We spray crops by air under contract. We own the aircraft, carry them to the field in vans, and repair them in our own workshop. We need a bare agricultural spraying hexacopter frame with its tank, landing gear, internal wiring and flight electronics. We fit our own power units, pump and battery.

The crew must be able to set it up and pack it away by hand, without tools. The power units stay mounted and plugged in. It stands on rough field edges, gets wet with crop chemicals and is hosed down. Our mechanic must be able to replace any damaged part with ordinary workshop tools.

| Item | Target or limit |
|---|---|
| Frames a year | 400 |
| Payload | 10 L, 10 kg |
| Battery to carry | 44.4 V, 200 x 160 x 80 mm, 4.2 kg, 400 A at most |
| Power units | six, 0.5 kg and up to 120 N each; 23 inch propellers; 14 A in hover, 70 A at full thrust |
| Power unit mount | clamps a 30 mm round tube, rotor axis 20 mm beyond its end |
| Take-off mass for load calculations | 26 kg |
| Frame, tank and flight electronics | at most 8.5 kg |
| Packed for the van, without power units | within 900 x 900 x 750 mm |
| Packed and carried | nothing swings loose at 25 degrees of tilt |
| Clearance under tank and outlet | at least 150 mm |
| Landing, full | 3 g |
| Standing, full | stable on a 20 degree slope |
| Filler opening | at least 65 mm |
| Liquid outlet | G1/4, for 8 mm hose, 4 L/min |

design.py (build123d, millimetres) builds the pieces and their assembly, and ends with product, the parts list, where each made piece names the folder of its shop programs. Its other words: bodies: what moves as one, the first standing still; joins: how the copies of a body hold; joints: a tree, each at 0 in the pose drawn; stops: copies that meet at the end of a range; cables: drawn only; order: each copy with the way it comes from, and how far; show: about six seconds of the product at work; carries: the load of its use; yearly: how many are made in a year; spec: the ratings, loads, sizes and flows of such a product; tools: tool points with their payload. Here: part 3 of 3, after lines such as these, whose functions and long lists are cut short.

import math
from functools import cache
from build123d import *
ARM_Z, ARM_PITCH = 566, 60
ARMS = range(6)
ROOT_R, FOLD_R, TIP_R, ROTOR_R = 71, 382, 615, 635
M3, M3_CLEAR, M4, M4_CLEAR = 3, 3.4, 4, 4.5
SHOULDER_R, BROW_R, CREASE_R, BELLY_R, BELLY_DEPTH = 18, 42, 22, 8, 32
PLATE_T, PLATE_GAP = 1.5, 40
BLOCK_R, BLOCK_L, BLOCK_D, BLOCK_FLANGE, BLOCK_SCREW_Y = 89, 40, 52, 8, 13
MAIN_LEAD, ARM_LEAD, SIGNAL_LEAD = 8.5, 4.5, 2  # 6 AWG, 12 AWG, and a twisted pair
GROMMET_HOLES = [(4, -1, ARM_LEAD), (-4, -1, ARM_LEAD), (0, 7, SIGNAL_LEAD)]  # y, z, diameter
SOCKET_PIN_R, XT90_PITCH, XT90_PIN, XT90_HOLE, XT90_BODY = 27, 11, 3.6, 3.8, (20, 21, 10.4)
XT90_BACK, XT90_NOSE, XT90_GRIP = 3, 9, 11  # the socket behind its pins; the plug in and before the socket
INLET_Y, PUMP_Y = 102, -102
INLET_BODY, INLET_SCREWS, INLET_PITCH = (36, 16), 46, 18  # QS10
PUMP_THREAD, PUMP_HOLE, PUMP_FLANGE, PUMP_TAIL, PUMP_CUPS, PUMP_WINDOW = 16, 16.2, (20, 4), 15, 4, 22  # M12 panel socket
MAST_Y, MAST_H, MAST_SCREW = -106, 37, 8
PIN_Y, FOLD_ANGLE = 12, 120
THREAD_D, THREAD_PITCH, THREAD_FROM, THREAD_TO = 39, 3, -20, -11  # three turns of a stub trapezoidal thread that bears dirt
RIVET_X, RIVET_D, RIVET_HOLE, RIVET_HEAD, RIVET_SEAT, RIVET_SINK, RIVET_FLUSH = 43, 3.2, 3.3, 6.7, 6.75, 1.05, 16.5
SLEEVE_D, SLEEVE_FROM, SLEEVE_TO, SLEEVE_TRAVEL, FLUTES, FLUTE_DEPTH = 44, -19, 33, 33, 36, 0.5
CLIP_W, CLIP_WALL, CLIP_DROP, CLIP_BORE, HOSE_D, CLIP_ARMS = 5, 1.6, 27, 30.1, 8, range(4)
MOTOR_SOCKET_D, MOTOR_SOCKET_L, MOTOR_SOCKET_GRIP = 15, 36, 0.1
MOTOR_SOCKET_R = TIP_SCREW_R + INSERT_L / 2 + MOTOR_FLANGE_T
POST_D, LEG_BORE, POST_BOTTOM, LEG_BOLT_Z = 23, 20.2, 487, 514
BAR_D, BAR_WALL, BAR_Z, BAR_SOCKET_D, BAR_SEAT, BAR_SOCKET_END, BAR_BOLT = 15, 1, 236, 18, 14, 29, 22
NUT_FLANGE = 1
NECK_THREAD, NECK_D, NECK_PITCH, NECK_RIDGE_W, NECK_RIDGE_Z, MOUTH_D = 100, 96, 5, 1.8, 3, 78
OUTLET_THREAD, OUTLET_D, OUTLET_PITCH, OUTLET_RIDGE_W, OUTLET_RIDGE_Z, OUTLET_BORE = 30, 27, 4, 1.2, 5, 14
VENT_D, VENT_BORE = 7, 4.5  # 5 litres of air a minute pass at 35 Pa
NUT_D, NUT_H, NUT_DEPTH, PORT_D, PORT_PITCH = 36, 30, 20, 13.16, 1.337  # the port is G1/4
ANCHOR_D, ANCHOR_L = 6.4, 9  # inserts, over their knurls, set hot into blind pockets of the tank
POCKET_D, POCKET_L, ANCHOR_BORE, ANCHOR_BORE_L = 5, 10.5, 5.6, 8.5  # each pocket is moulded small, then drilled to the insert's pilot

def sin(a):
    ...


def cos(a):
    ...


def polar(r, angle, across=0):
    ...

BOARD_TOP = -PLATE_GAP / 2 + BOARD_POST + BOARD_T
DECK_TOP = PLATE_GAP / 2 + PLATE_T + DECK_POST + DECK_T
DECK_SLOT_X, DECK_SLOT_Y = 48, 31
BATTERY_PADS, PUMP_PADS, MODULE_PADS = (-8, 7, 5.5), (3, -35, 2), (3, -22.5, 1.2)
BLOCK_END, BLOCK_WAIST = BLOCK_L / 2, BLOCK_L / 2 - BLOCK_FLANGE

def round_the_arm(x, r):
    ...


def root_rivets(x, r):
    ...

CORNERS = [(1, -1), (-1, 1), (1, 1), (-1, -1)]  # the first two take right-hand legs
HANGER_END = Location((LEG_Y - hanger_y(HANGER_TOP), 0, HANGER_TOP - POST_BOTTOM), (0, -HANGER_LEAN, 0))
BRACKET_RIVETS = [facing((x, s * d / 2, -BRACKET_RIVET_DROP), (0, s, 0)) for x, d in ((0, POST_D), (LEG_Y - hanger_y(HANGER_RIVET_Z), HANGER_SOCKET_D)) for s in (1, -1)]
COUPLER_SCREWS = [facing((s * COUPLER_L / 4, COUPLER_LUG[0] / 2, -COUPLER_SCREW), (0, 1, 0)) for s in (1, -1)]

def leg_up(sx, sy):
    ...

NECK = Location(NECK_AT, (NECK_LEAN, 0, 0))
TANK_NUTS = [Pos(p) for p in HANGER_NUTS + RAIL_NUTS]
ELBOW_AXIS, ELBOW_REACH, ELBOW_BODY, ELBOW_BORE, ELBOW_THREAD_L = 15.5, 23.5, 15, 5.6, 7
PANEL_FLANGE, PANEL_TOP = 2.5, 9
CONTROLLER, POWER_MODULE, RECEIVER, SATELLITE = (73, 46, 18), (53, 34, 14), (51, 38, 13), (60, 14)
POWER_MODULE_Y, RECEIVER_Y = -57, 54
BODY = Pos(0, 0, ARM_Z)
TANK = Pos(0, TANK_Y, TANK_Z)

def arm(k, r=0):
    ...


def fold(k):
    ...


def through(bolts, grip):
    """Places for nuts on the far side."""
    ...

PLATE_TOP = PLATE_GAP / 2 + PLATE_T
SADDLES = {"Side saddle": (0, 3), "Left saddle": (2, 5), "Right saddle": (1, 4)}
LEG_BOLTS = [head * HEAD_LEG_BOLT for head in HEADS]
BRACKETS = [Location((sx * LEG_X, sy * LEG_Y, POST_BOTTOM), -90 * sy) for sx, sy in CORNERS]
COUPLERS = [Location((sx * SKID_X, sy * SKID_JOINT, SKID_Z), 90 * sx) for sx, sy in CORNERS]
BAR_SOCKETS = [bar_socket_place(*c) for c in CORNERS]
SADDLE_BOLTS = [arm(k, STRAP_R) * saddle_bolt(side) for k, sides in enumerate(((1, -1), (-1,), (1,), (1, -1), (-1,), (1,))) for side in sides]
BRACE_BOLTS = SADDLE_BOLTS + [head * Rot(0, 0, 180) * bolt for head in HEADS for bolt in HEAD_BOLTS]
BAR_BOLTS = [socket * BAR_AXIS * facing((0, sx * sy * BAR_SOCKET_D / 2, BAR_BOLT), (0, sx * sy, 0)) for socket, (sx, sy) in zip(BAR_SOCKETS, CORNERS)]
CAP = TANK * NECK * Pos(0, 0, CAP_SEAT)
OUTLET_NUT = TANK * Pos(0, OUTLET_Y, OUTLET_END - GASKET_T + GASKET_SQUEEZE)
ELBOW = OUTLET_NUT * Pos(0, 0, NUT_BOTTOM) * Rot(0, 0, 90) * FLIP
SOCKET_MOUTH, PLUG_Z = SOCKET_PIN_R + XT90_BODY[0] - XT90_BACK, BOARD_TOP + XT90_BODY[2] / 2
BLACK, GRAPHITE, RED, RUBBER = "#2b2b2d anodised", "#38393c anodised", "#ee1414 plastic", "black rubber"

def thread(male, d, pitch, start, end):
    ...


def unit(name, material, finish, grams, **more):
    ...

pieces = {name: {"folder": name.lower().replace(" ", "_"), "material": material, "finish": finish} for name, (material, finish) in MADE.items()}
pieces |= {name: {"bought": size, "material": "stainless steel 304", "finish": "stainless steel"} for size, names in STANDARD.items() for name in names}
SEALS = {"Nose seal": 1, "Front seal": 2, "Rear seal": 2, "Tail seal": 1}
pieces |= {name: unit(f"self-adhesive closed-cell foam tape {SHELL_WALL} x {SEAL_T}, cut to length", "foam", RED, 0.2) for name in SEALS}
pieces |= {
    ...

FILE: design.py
    **{name: unit("blind rivet 3.2 x 6, countersunk, stainless steel, grip 1.5 to 3.5", "stainless steel 304", "stainless steel", 0.6, set=True)
       for name in ("Root rivet", "Fork rivet", "Tongue rivet")},
    "Bracket rivet": unit("blind rivet 3.2 x 6, dome, aluminium, black, grip 1.5 to 3.5", "aluminium", "black paint", 0.35, set=True),
    "Tank nut": unit(f"flanged heat-set insert M4 for polyethylene, {ANCHOR_D} x {ANCHOR_L}, for a hole of {ANCHOR_BORE}, knurled and barbed, brass", "brass", "nickel", 1.4,
                     threads=[thread(False, M4, 0.7, (0, 0, NUT_FLANGE), (0, 0, -ANCHOR_L))]),
    "Root grommet": unit("sealing grommet for a 27 mm bore, with three holes for leads", "rubber EPDM", RUBBER, 2.8),
    "Vent valve": unit(f"duckbill vent valve for a {VENT_D} mm hole, bore {VENT_BORE}", "silicone", RUBBER, 0.3),
    "Strainer": unit("strainer disc 16 mm, 50 mesh", "stainless steel 316", "stainless steel", 0.4),
    "Outlet elbow": unit("push-in elbow G1/4, 8 mm tube, 10 bar, with its O-ring", "acetal (POM)", "black plastic", 9, threads=[thread(True, PORT_D, PORT_PITCH, (0, 0, 0), (0, 0, -ELBOW_THREAD_L))]),
    "Arm socket": unit("XT90PW board socket, 45 A, 90 A peak", "PA6", "yellow plastic", 8),
    "Arm plug": unit("XT90 plug, 45 A, 90 A peak", "PA6", "yellow plastic", 7),
    "Motor plug": unit("round overmoulded motor connector, 15 mm, flanged, snap-in, keyed, with signal pins, IP66, 45 A, 80 A peak", "TPU", "black plastic", 9),

    "Battery inlet": unit("QS10 panel plug for an anti-spark socket, 180 A, 400 A peak", "PA6", "black plastic", 38),
    "Pump socket": unit("sealed panel socket M12, 5 pins, front mount, IP67, 60 V, 4 A", "brass", "nickel", 21,
                        threads=[thread(True, PUMP_THREAD, 1.5, (0, 0, -PUMP_TAIL), (0, 0, 0))]),
    "Pump socket nut": unit("lock nut M16 x 1.5, 19 across flats, 3 high, brass", "brass", "nickel", 2.8, threads=[thread(False, PUMP_THREAD, 1.5, (0, 0, 0), (0, 0, 3))]),
    "Receiver mast": unit(f"mast for a satellite receiver, {MAST_H} high, aluminium", "aluminium", "black paint", 17,
                          threads=[thread(False, M3, 0.5, (s * MAST_SCREW, 0, 0), (s * MAST_SCREW, 0, 5)) for s in (1, -1)]),
    "Flight controller": unit("agricultural flight controller with inertial sensors and barometer, 5 V 5 W", "aluminium", "dark grey paint", 87),
    "Power module": unit("power module with fuse, 11 to 60 V in, 5 V 3 A out", "aluminium", "black paint", 35),
    "Radio receiver": unit("radio receiver 2.4 GHz, 5 V 1 W", "ABS", "black plastic", 14),
    "Satellite receiver": unit("satellite receiver with compass, 5 V 0.5 W", "ABS", "black plastic", 40),
}


UP, DOWN, X, Y = (0, 0, 1), (0, 0, -1), (1, 0, 0), (0, 1, 0)


def at(place, x=0, y=0, z=0):
    return list((place * Pos(x, y, z)).position)


def way(place, local=UP):
    return list((place * Pos(local)).position - place.position)


def copies(name, count=1, after=0):
    return [f"{name}-{after + n + 1}" for n in range(count)]


def one(name, index):
    return f"{name}-{index + 1}"


LEGS = copies("Right leg", 2) + copies("Left leg", 2)
SADDLE_OF = {k: one(name, n) for name, arms in SADDLES.items() for n, k in enumerate(arms)}
MODULES = [("Flight controller-1", "Deck-1"), ("Power module-1", "Deck-1"), ("Radio receiver-1", "Deck-1"), ("Satellite receiver-1", "Receiver mast-1")]
RIM_SEALS = [copy for name, count in SEALS.items() for copy in copies(name, count)]
UNSCREWED, CAP_OFF = SLEEVE_TRAVEL / THREAD_PITCH * 360, 5 * 360

bodies, joints, stops = {"frame": ["Bottom plate-1"], "cap": ["Filler cap-1", "Cap gasket-1", "Vent valve-1"],
                         "outlet": ["Outlet nut-1", "Outlet gasket-1", "Strainer-1", "Outlet elbow-1"]}, [], []
joins = [[module_, base, "glue"] for module_, base in MODULES]  # on double-sided foam tape
joins += [[seal, "Lower shell-1", "glue"] for seal in RIM_SEALS] + [["Vent valve-1", "Filler cap-1", "press"], ["Strainer-1", "Outlet nut-1", "press"]]
joins += [["Inlet seal-1", "Lower shell-1", "glue"], ["Cap gasket-1", "Filler cap-1", "press"]]
# Knurled, barbed and melted in: the full tank and the pack shear the wall round the four under the hangers with 0.2 MPa at rest and 1.3 at 6 g
joins += [[nut, "Tank-1", "press"] for nut in copies("Tank nut", len(TANK_NUTS))]
# Blind rivets are drawn up behind the wall with pliers
for k in ARMS:
    n, clips = k + 1, copies("Hose clip", k in CLIP_ARMS, k)
    bodies[f"arm {n}"] = [one(name, k) for name in ("Tongue", "Fold washer", "Disc springs", "Outer tube", "Sleeve stop", "Motor plug", "Tip insert", "Tip screw")] + copies("Tongue rivet", 4, 4 * k) + clips
    bodies[f"sleeve {n}"] = [one("Lock sleeve", k), one("Friction ring", k)]
    joints += [{"name": f"fold {n}", "type": "hinge", "on": "frame", "moves": f"arm {n}", "at": at(fold(k), y=PIN_Y), "axis": list(UP), "range": [0, FOLD_ANGLE],
                "after": {f"lock {n}": UNSCREWED}, "holds_by": [one("Disc springs", k), one("Fold pin", k)]},
               {"name": f"lock {n}", "type": "screw", "on": f"arm {n}", "moves": f"sleeve {n}", "at": at(fold(k)), "axis": way(fold(k), X), "pitch": THREAD_PITCH,
                "range": [0, UNSCREWED], "comes_out": True, "holds_by": [one("Friction ring", k), one("Tongue", k)]}]
    stops += [{"joint": f"fold {n}", "at": angle, "between": [one("Tongue", k), one("Fork", k)]} for angle in (0, FOLD_ANGLE)]
    stops += [{"joint": f"lock {n}", "at": angle, "between": [one("Lock sleeve", k), one(name, k)]} for angle, name in ((0, "Tongue"), (UNSCREWED, "Sleeve stop"))]
    joins += [[one("Arm socket", k), "Power board-1", "solder"], [one("Fold washer", k), one("Tongue", k), "glue"]]
    joins += [[one("Arm plug", k), one("Arm socket", k), "press"]]  # its sprung contacts hold it
    joins += [[one("Motor plug", k), one("Tip insert", k), "snap"], [one("Arm collar", k), one("Inner tube", k), "press"], [one("Root grommet", k), one("Inner tube", k), "press"]]
    # Epoxy fills each socket and carries the bending; the rivets, set wet in it, clock the tube
    for socket_, tube_, rivets, count in (("Root block", "Inner tube", "Root rivet", 2), ("Fork", "Inner tube", "Fork rivet", 4), ("Tongue", "Outer tube", "Tongue rivet", 4)):
        joins += [[one(socket_, k), one(tube_, k), "glue"]] + [[rivet, one(tube_, k), "stake"] for rivet in copies(rivets, count, count * k)]
    joins += [[one("Sleeve stop", k), one("Outer tube", k), "press"]] + [[name, one("Outer tube", k), "glue"] for name in [one("Tip insert", k), *clips]]
    joins += [[one("Arm strap", k), one("Inner tube", k), "clamp"]]
for i in range(4):
    joins += [[one("Lug insert", i), one("Canopy lug", i), "press"]]  # knurled, and melted in
    joins += [[one("Canopy lug", i), "Canopy-1", "glue"], [one("Leg strap", i), LEGS[i], "clamp"],
              [one("Skid coupler", i), LEGS[i], "clamp"], [one("Skid coupler", i), one("Skid tube", i % 2), "clamp"]]
    joins += [[rivet, LEGS[i] if n < 2 else one("Hanger", i % 2), "stake"] for n, rivet in enumerate(copies("Bracket rivet", 4, 4 * i))]
    joins += [[one("Foot", i), LEGS[i], "press"]]
# Cap and outlet nut leave their threads before the range ends, and are then lifted off
joints += [{"name": name, "type": "screw", "on": "frame", "moves": name, "at": at(place), "axis": way(place, out), "pitch": pitch, "range": [0, CAP_OFF], "comes_out": True,
            "holds_by": [gasket, "Tank-1"]} for name, place, out, pitch, gasket in (("cap", CAP, UP, NECK_PITCH, "Cap gasket-1"), ("outlet", OUTLET_NUT, DOWN, OUTLET_PITCH, "Outlet gasket-1"))]


def put(names, source=UP, travel=60):
    return {"put": names if isinstance(names, list) else [names], "from": list(source), "travel": travel}


def fasten(name, places, after=0, travel=30):
    """Each copy comes along its own axis."""
    return [put(one(name, after + n), way(place), travel) for n, place in enumerate(places)]


def brace_nuts(indices):
    """Each is brought up from below to its bolt's end."""
    return [{"put": [one("Brace nut", n)], "path": [way(BRACE_BOLTS[n], (0, 0, -6)), [0, 0, -12]]} for n in indices]


def aside(name, first, steps):
    return {"group": name, "steps": [{"put": first if isinstance(first, list) else [first]}, *steps]}


def group(name, first, steps, source=UP, travel=60):
    return [aside(name, first, steps), put("@" + name, source, travel)]


def arm_steps(k):
    """The arm is bonded in a jig and wired on the bench, set into the bottom plate by its tenons, screwed fast at once, and plugged in."""
    out, inward = way(arm(k), X), way(arm(k), (-1, 0, 0))
    return [*group(f"whole arm {k + 1}", one("Inner tube", k), [
        put(one("Arm collar", k), inward, 140), put(one("Root block", k), inward), *fasten("Root rivet", [arm(k, BLOCK_R) * place for place in root_rivets(0, RIVET_FLUSH)], 2 * k),
        put(one("Fork", k), out), *fasten("Fork rivet", [fold(k) * place for place in round_the_arm(-RIVET_X, RIVET_FLUSH)], 4 * k),
        *outer_arm_steps(k), put(one("Root grommet", k), inward)]),
        put(copies("Root screw", 4, 4 * k), DOWN), {"put": [one("Arm plug", k)], "path": [way(arm(k), (XT90_NOSE + 1, 0, 0)), [0, 0, PLATE_GAP]]}]


def outer_arm_steps(k):
    out, reach = way(arm(k), X), TIP_R - FOLD_R + 30
    return [*group(f"outer arm {k + 1}", one("Tongue", k), [put(one("Fold washer", k), DOWN), put(one("Disc springs", k)), put(one("Outer tube", k), out),
                                                            *fasten("Tongue rivet", [fold(k) * place for place in round_the_arm(RIVET_X, RIVET_FLUSH)], 4 * k)], out),
            put(one("Fold pin", k)),
            aside(f"lock {k + 1}", one("Lock sleeve", k), [put(one("Friction ring", k), out, 10)]),
            {"put": [f"@lock {k + 1}"], "path": [way(arm(k), (length, 0, 0)) for length in (4 * THREAD_PITCH, reach)], "lead": THREAD_PITCH, "at": at(fold(k))},
            *[put(name, out, reach) for name in [one("Sleeve stop", k), *copies("Hose clip", k in CLIP_ARMS, k)]],
            *group(f"tip {k + 1}", one("Tip insert", k), [put(one("Motor plug", k), out)], out),
            put(one("Tip screw", k))]


def gear_steps(side):
    ends = (side, side + 2)
    hanger_steps = [step for i in ends for step in (put(one("Hanger bracket", i), way(BRACKETS[i] * HANGER_END)),
                                                    *fasten("Bracket rivet", [BRACKETS[i] * hole for hole in BRACKET_RIVETS[2:]], 4 * i + 2))]
    steps = [aside(f"leg {i + 1}", LEGS[i], [{"put": [one("Foot", i)], "along": LEGS[i]}]) for i in ends]
    steps += [put(name, (0, CORNERS[i][1], 0)) for i in ends for name in (one("Skid splice", i), one("Skid coupler", i), f"@leg {i + 1}")]
    steps += group(f"hanger {side + 1}", one("Hanger", side), hanger_steps, UP, 100)
    for i in ends:
        steps += [*fasten("Coupler screw", [COUPLERS[i] * hole for hole in COUPLER_SCREWS], 2 * i), *fasten("Bracket rivet", [BRACKETS[i] * hole for hole in BRACKET_RIVETS[:2]], 4 * i),
                  put(one("Leg head", i)), *fasten("Leg bolt", [LEG_BOLTS[i]], i), *fasten("Leg nut", through([LEG_BOLTS[i]], POST_D), i)]
    return group(f"gear {side + 1}", one("Skid tube", side), steps, DOWN)


def cross_bar_steps(index, sy):
    ends = [i for i, corner in enumerate(CORNERS) if corner[1] == sy]
    steps = [step for i in ends for step in (put(one("Bar socket", i), (CORNERS[i][0], 0, 0)), *fasten("Bar bolt", [BAR_BOLTS[i]], i),
                                             *fasten("Bar nut", through([BAR_BOLTS[i]], BAR_SOCKET_D), i))]
    down = leg_up(1, sy) * -80
    steps = [aside(f"cross bar {index + 1}", one("Cross bar", index), steps), {"put": [f"@cross bar {index + 1}"], "path": [[0, down.Y, down.Z], [0, sy * 80, 0]]}]
    return steps + [put(names, way(BAR_SOCKETS[i], DOWN)) for i in ends for names in (one("Leg strap", i), copies("Bar screw", 2, 2 * i))]


# Screws in tapped metal take a medium thread locker, which has no join of its own here; straps are tightened to 0.3 N m, root screws to 2.5
# The shell screws are locked by a dry nylon patch instead, as the liquid cracks ASA
# Each arm's leads go in from the tip ahead of their socket; the grommet is slid over their ends, and their plug is then soldered on. They have no steps here
order = [
    {"put": ["Bottom plate-1"]}, put("Battery inlet-1"), put(copies("Connector bolt", 2)), put(copies("Connector nut", 2), DOWN),
    put(copies("Board post", 4)), put(copies("Board screw", 4), DOWN),
    *group("board", "Power board-1", [put(copies("Arm socket", 6))]), put(copies("Board screw", 4, 4)),
    *[step for k in ARMS for step in arm_steps(k)],
    *group("top", "Top plate-1", [put(copies("Deck post", 4)), put(copies("Deck screw", 4), DOWN), put(copies("Column", 6), DOWN), put(copies("Column screw", 6)),
                                  put("Receiver mast-1"), put(copies("Mast screw", 2), DOWN)]),
    put(copies("Root screw", 24, 24)), put("Deck-1"), put(copies("Deck screw", 4, 4)), put([name for name, _ in MODULES]),
    *group("belly", "Lower shell-1", [put("Inlet seal-1"), put("Pump socket-1", DOWN), put("Pump socket nut-1")], DOWN), put(copies("Shell screw", 6), DOWN), put(RIM_SEALS, UP, 30),
    *group("canopy", "Canopy-1", [put(copies("Canopy lug", 4), DOWN), put(copies("Lug insert", 4), DOWN)], UP, 120), put(copies("Shell screw", 4, 6), DOWN),
    put(list(SADDLE_OF.values()), DOWN), put(copies("Arm strap", 6)), put(copies("Strap screw", 12)), put(copies("Brace", 4)),
    *fasten("Brace bolt", SADDLE_BOLTS), *brace_nuts(range(8)),
    *gear_steps(0), *gear_steps(1), *fasten("Brace bolt", BRACE_BOLTS[8:], 8), *brace_nuts(range(8, 16)),
    *group("tank", "Tank-1", [put(copies("Tank nut", len(TANK_NUTS)), UP, 30),
                              put(copies("Bar spacer", 4)), put(copies("Strap bar", 2)), put(copies("Strap bar screw", 4)),
                              aside("outlet", "Outlet nut-1", [put("Strainer-1"), put("Outlet gasket-1"), put("Outlet elbow-1", DOWN)]),
                              put("@outlet", DOWN, 22) | {"lead": OUTLET_PITCH, "at": at(OUTLET_NUT)},
                              aside("cap", "Filler cap-1", [put("Cap gasket-1", way(CAP, DOWN)), put("Vent valve-1", way(CAP))]),
                              put("@cap", way(CAP), 22) | {"lead": NECK_PITCH, "at": at(CAP)}], DOWN, 500),
    *[put(copies(name, 4), UP, 35) for name in ("Hanger bush", "Hanger washer", "Hanger screw")],
    *cross_bar_steps(0, -1), *cross_bar_steps(1, 1),
]


def lead(d, colour, *stations):
    """Stations are (body, place, point, direction)."""
    return {"d": d, "finish": f"{colour} rubber", "through": [[body, at(place, *point), way(place, heading)] for body, place, point, heading in stations]}


def coil(body, k, radius, start, pitch, turns, phase):
    """Turns inside the tube."""
    rise = 2 * math.pi * radius / pitch
    return [(body, arm(k), (start + pitch * a / 360, *polar(radius, a + phase)), (1, *polar(rise, a + phase + 90))) for a in range(0, 360 * turns + 1, 90)]


def down_the_arm(k, hole, y, phase, twist):
    """A lead's way from its hole in the grommet, past the pin, to the socket in the tip."""
    outer_arm, past_pin = f"arm {k + 1}", y - 3
    return [("frame", arm(k), (BLOCK_R - BLOCK_END, *hole), X), ("frame", arm(k), (BLOCK_R + 4, *hole), X), *coil("frame", k, *FOLD_SLACK, phase),
            ("frame", fold(k), (-RIVET_X, y, 0), X), ("frame", fold(k), (-14, past_pin, 0), X), (outer_arm, fold(k), (10, past_pin, 0), X), (outer_arm, fold(k), (RIVET_X, y, 0), X),
            *coil(outer_arm, k, *twist), (outer_arm, arm(k), (MOTOR_SOCKET_R - MOTOR_SOCKET_L, 0.7 * y, 0), X)]


def arm_leads(k):
    """The two power leads lie side by side or twisted all the way, which keeps their field small."""
    power = [lead(ARM_LEAD, colour, ("frame", arm(k), (SOCKET_MOUTH + XT90_GRIP, s * XT90_PITCH / 2, PLUG_Z), X),
                  *down_the_arm(k, hole[:2], 1.2 + s * 2.3, 300 + 20 * s, (2.4, *TWIST, 90 - 90 * s))) for s, colour, hole in zip((1, -1), ("red", "black"), GROMMET_HOLES)]
    side = 1 if cos(k * ARM_PITCH) > 0 else -1
    y = 16 * sin(k * ARM_PITCH)
    signal = lead(SIGNAL_LEAD, "white", ("frame", BODY, (side * CONTROLLER[0] / 2, y, DECK_TOP + 9), (side, 0, 0)), ("frame", BODY, (side * DECK_SLOT_X, y, DECK_TOP - 1), DOWN),
                  ("frame", arm(k), (48, 0, PLATE_TOP), DOWN), *down_the_arm(k, GROMMET_HOLES[2][:2], -4.5, 150, (6.2, *TWIST, 180)))
    return [*power, signal]


# Radius, start, pitch and turns: 42 mm of slack for the 40 that folding takes. Over the fold, each arm's leads run in a braided sleeve
FOLD_SLACK, TWIST = (9.5, 145, 75, 2), (445, 50, 2)
PANEL_POLE, PUMP_POLE = PANEL_TOP - PLATE_GAP / 2, PUMP_TAIL + PUMP_CUPS - BELLY_DEPTH
# Rail 1: 12 cells, 44.4 V (50.4 V full): 85 A in loaded hover, 130 A in a climb at 1.3 g, and the pack's own limit of 400 A for seconds. It runs from the pack through the
#   inlet (180 A, 400 A peak) and two 6 AWG leads (23 K warmer after 5 s of 400 A) to the power board, which is laid out for 180 A without pause. Pulling the pack's plug is the stop.
#   From the board: a 12 AWG pair down each arm to the socket for its power unit and speed controller, 14 A in hover and 70 A at the full 120 N (plugs 45 A, 80 and 90 A peak);
#   a 20 AWG pair of 3 A through a 4 A fuse to the pump's socket; and a pair through a 2 A fuse to the power module. The motors' leads have no fuse, whose blowing would drop the aircraft.
# Rail 2: 5 V, 3 A, from the power module to the flight controller, which feeds both receivers and sends a throttle lead down each arm.
# The pump's socket: 1 plus, 3 minus, and a lead of three cores to the flight controller: 4 the speed signal for the brushless pump's own driver, which stands still without it,
#   2 the flow meter's pulses, 5 the level switch.
# The battery's pair lies the other way round than the arms' pairs, so that their fields nearly cancel at the compass: under 1 microtesla is left in hover.
cables = [one_lead for k in ARMS for one_lead in arm_leads(k)]
for s, colour in ((1, "red"), (-1, "black")):
    cables += [
        lead(MAIN_LEAD, colour, ("frame", BODY, (s * BATTERY_PADS[0], BATTERY_PADS[1], BOARD_TOP), UP), ("frame", BODY, (-s * 4.5, 33, 19.5), Y), ("frame", BODY, (-s * 4.5, 60, 14.8), Y),
             ("frame", BODY, (-s * 4.5, 76, 14.8), Y), ("frame", BODY, (-s * INLET_PITCH / 2, INLET_Y, PANEL_POLE), DOWN)),
        lead(2, colour, ("frame", BODY, (s * PUMP_PADS[0], PUMP_PADS[1], BOARD_TOP), UP), ("frame", BODY, (s * 1.1, -70, 8), (0, -1, 0)), ("frame", BODY, (s * 2, PUMP_Y + 2, PUMP_POLE), DOWN)),
        lead(2, colour, ("frame", BODY, (s * MODULE_PADS[0], MODULE_PADS[1], BOARD_TOP), UP), ("frame", BODY, (s * 12, 2 - DECK_SLOT_Y, DECK_TOP - 1), UP),
             ("frame", BODY, (s * 12, POWER_MODULE_Y + POWER_MODULE[1] / 2, DECK_TOP + 10), (0, -1, 0)))]
cables += [
    lead(3, "black", ("frame", BODY, (0, POWER_MODULE_Y + POWER_MODULE[1] / 2, DECK_TOP + 7), Y), ("frame", BODY, (0, -CONTROLLER[1] / 2, DECK_TOP + 7), Y)),
    lead(3, "black", ("frame", BODY, (0, CONTROLLER[1] / 2, DECK_TOP + 7), Y), ("frame", BODY, (0, RECEIVER_Y - RECEIVER[1] / 2, DECK_TOP + 7), Y)),
    lead(3, "white", ("frame", BODY, (-18, -CONTROLLER[1] / 2, DECK_TOP + 9), (0, -1, 0)), ("frame", BODY, (-18, -DECK_SLOT_Y - 1, DECK_TOP - 1), DOWN),
         ("frame", BODY, (-8, -42, PLATE_TOP), (0, -0.5, -1)), ("frame", BODY, (0, -75, 12), (0, -1, 0)), ("frame", BODY, (0, PUMP_Y - 1.5, PUMP_POLE), DOWN)),
    lead(3, "black", ("frame", BODY, (SATELLITE[0] / 2, MAST_Y, PLATE_TOP + MAST_H + 5), X), ("frame", BODY, (48, -82, DECK_TOP + 10), Y), ("frame", BODY, (36, -50, DECK_TOP + 7), (-0.3, 1, 0)),
         ("frame", BODY, (30, -CONTROLLER[1] / 2, DECK_TOP + 7), Y))]


def all_arms(joint, value):
    return {f"{joint} {k + 1}": value for k in ARMS}


product = {
    "name": "Six-arm crop-spraying frame, 10 L", "yearly": 400, "pieces": pieces, "bodies": bodies, "joins": joins, "joints": joints, "stops": stops, "cables": cables, "order": order,
    "show": [{"move": all_arms("lock", UNSCREWED), "seconds": 1}, {"move": all_arms("fold", FOLD_ANGLE), "seconds": 1.5}, {"move": all_arms("fold", 0), "seconds": 1.5},
             {"move": all_arms("lock", 0), "seconds": 1}, {"move": {"cap": CAP_OFF}, "seconds": 0.8}, {"move": {"cap": 0}, "seconds": 0.8}],
    "tools": [{"on": "Tank-1", "at": at(TANK, z=-70), "payload_kg": 10}],
    "carries": [{"on": ["Tank-1"], "newtons": 142}],  # 10 litres and a pack of 4.2 kg
    # The outlet has no valve of its own: the hose leads to the pump, whose valves shut it.
    "spec": {"size": [None, None, 660], "grams": 5600 + 1120, "volts": 44.4, "mates": [["Outlet nut-1", "G1/4"]],
             "loads": [{"on": one("Outer tube", k), "newtons": 120, "way": list(UP), "at": at(arm(k, ROTOR_R))} for k in (0, 1)],
             "flows": [{"of": "water", "bar": 0.03, "in": at(TANK * NECK, z=10), "out": at(ELBOW, ELBOW_REACH - 2, 0, ELBOW_AXIS), "bore": 5}]},
}
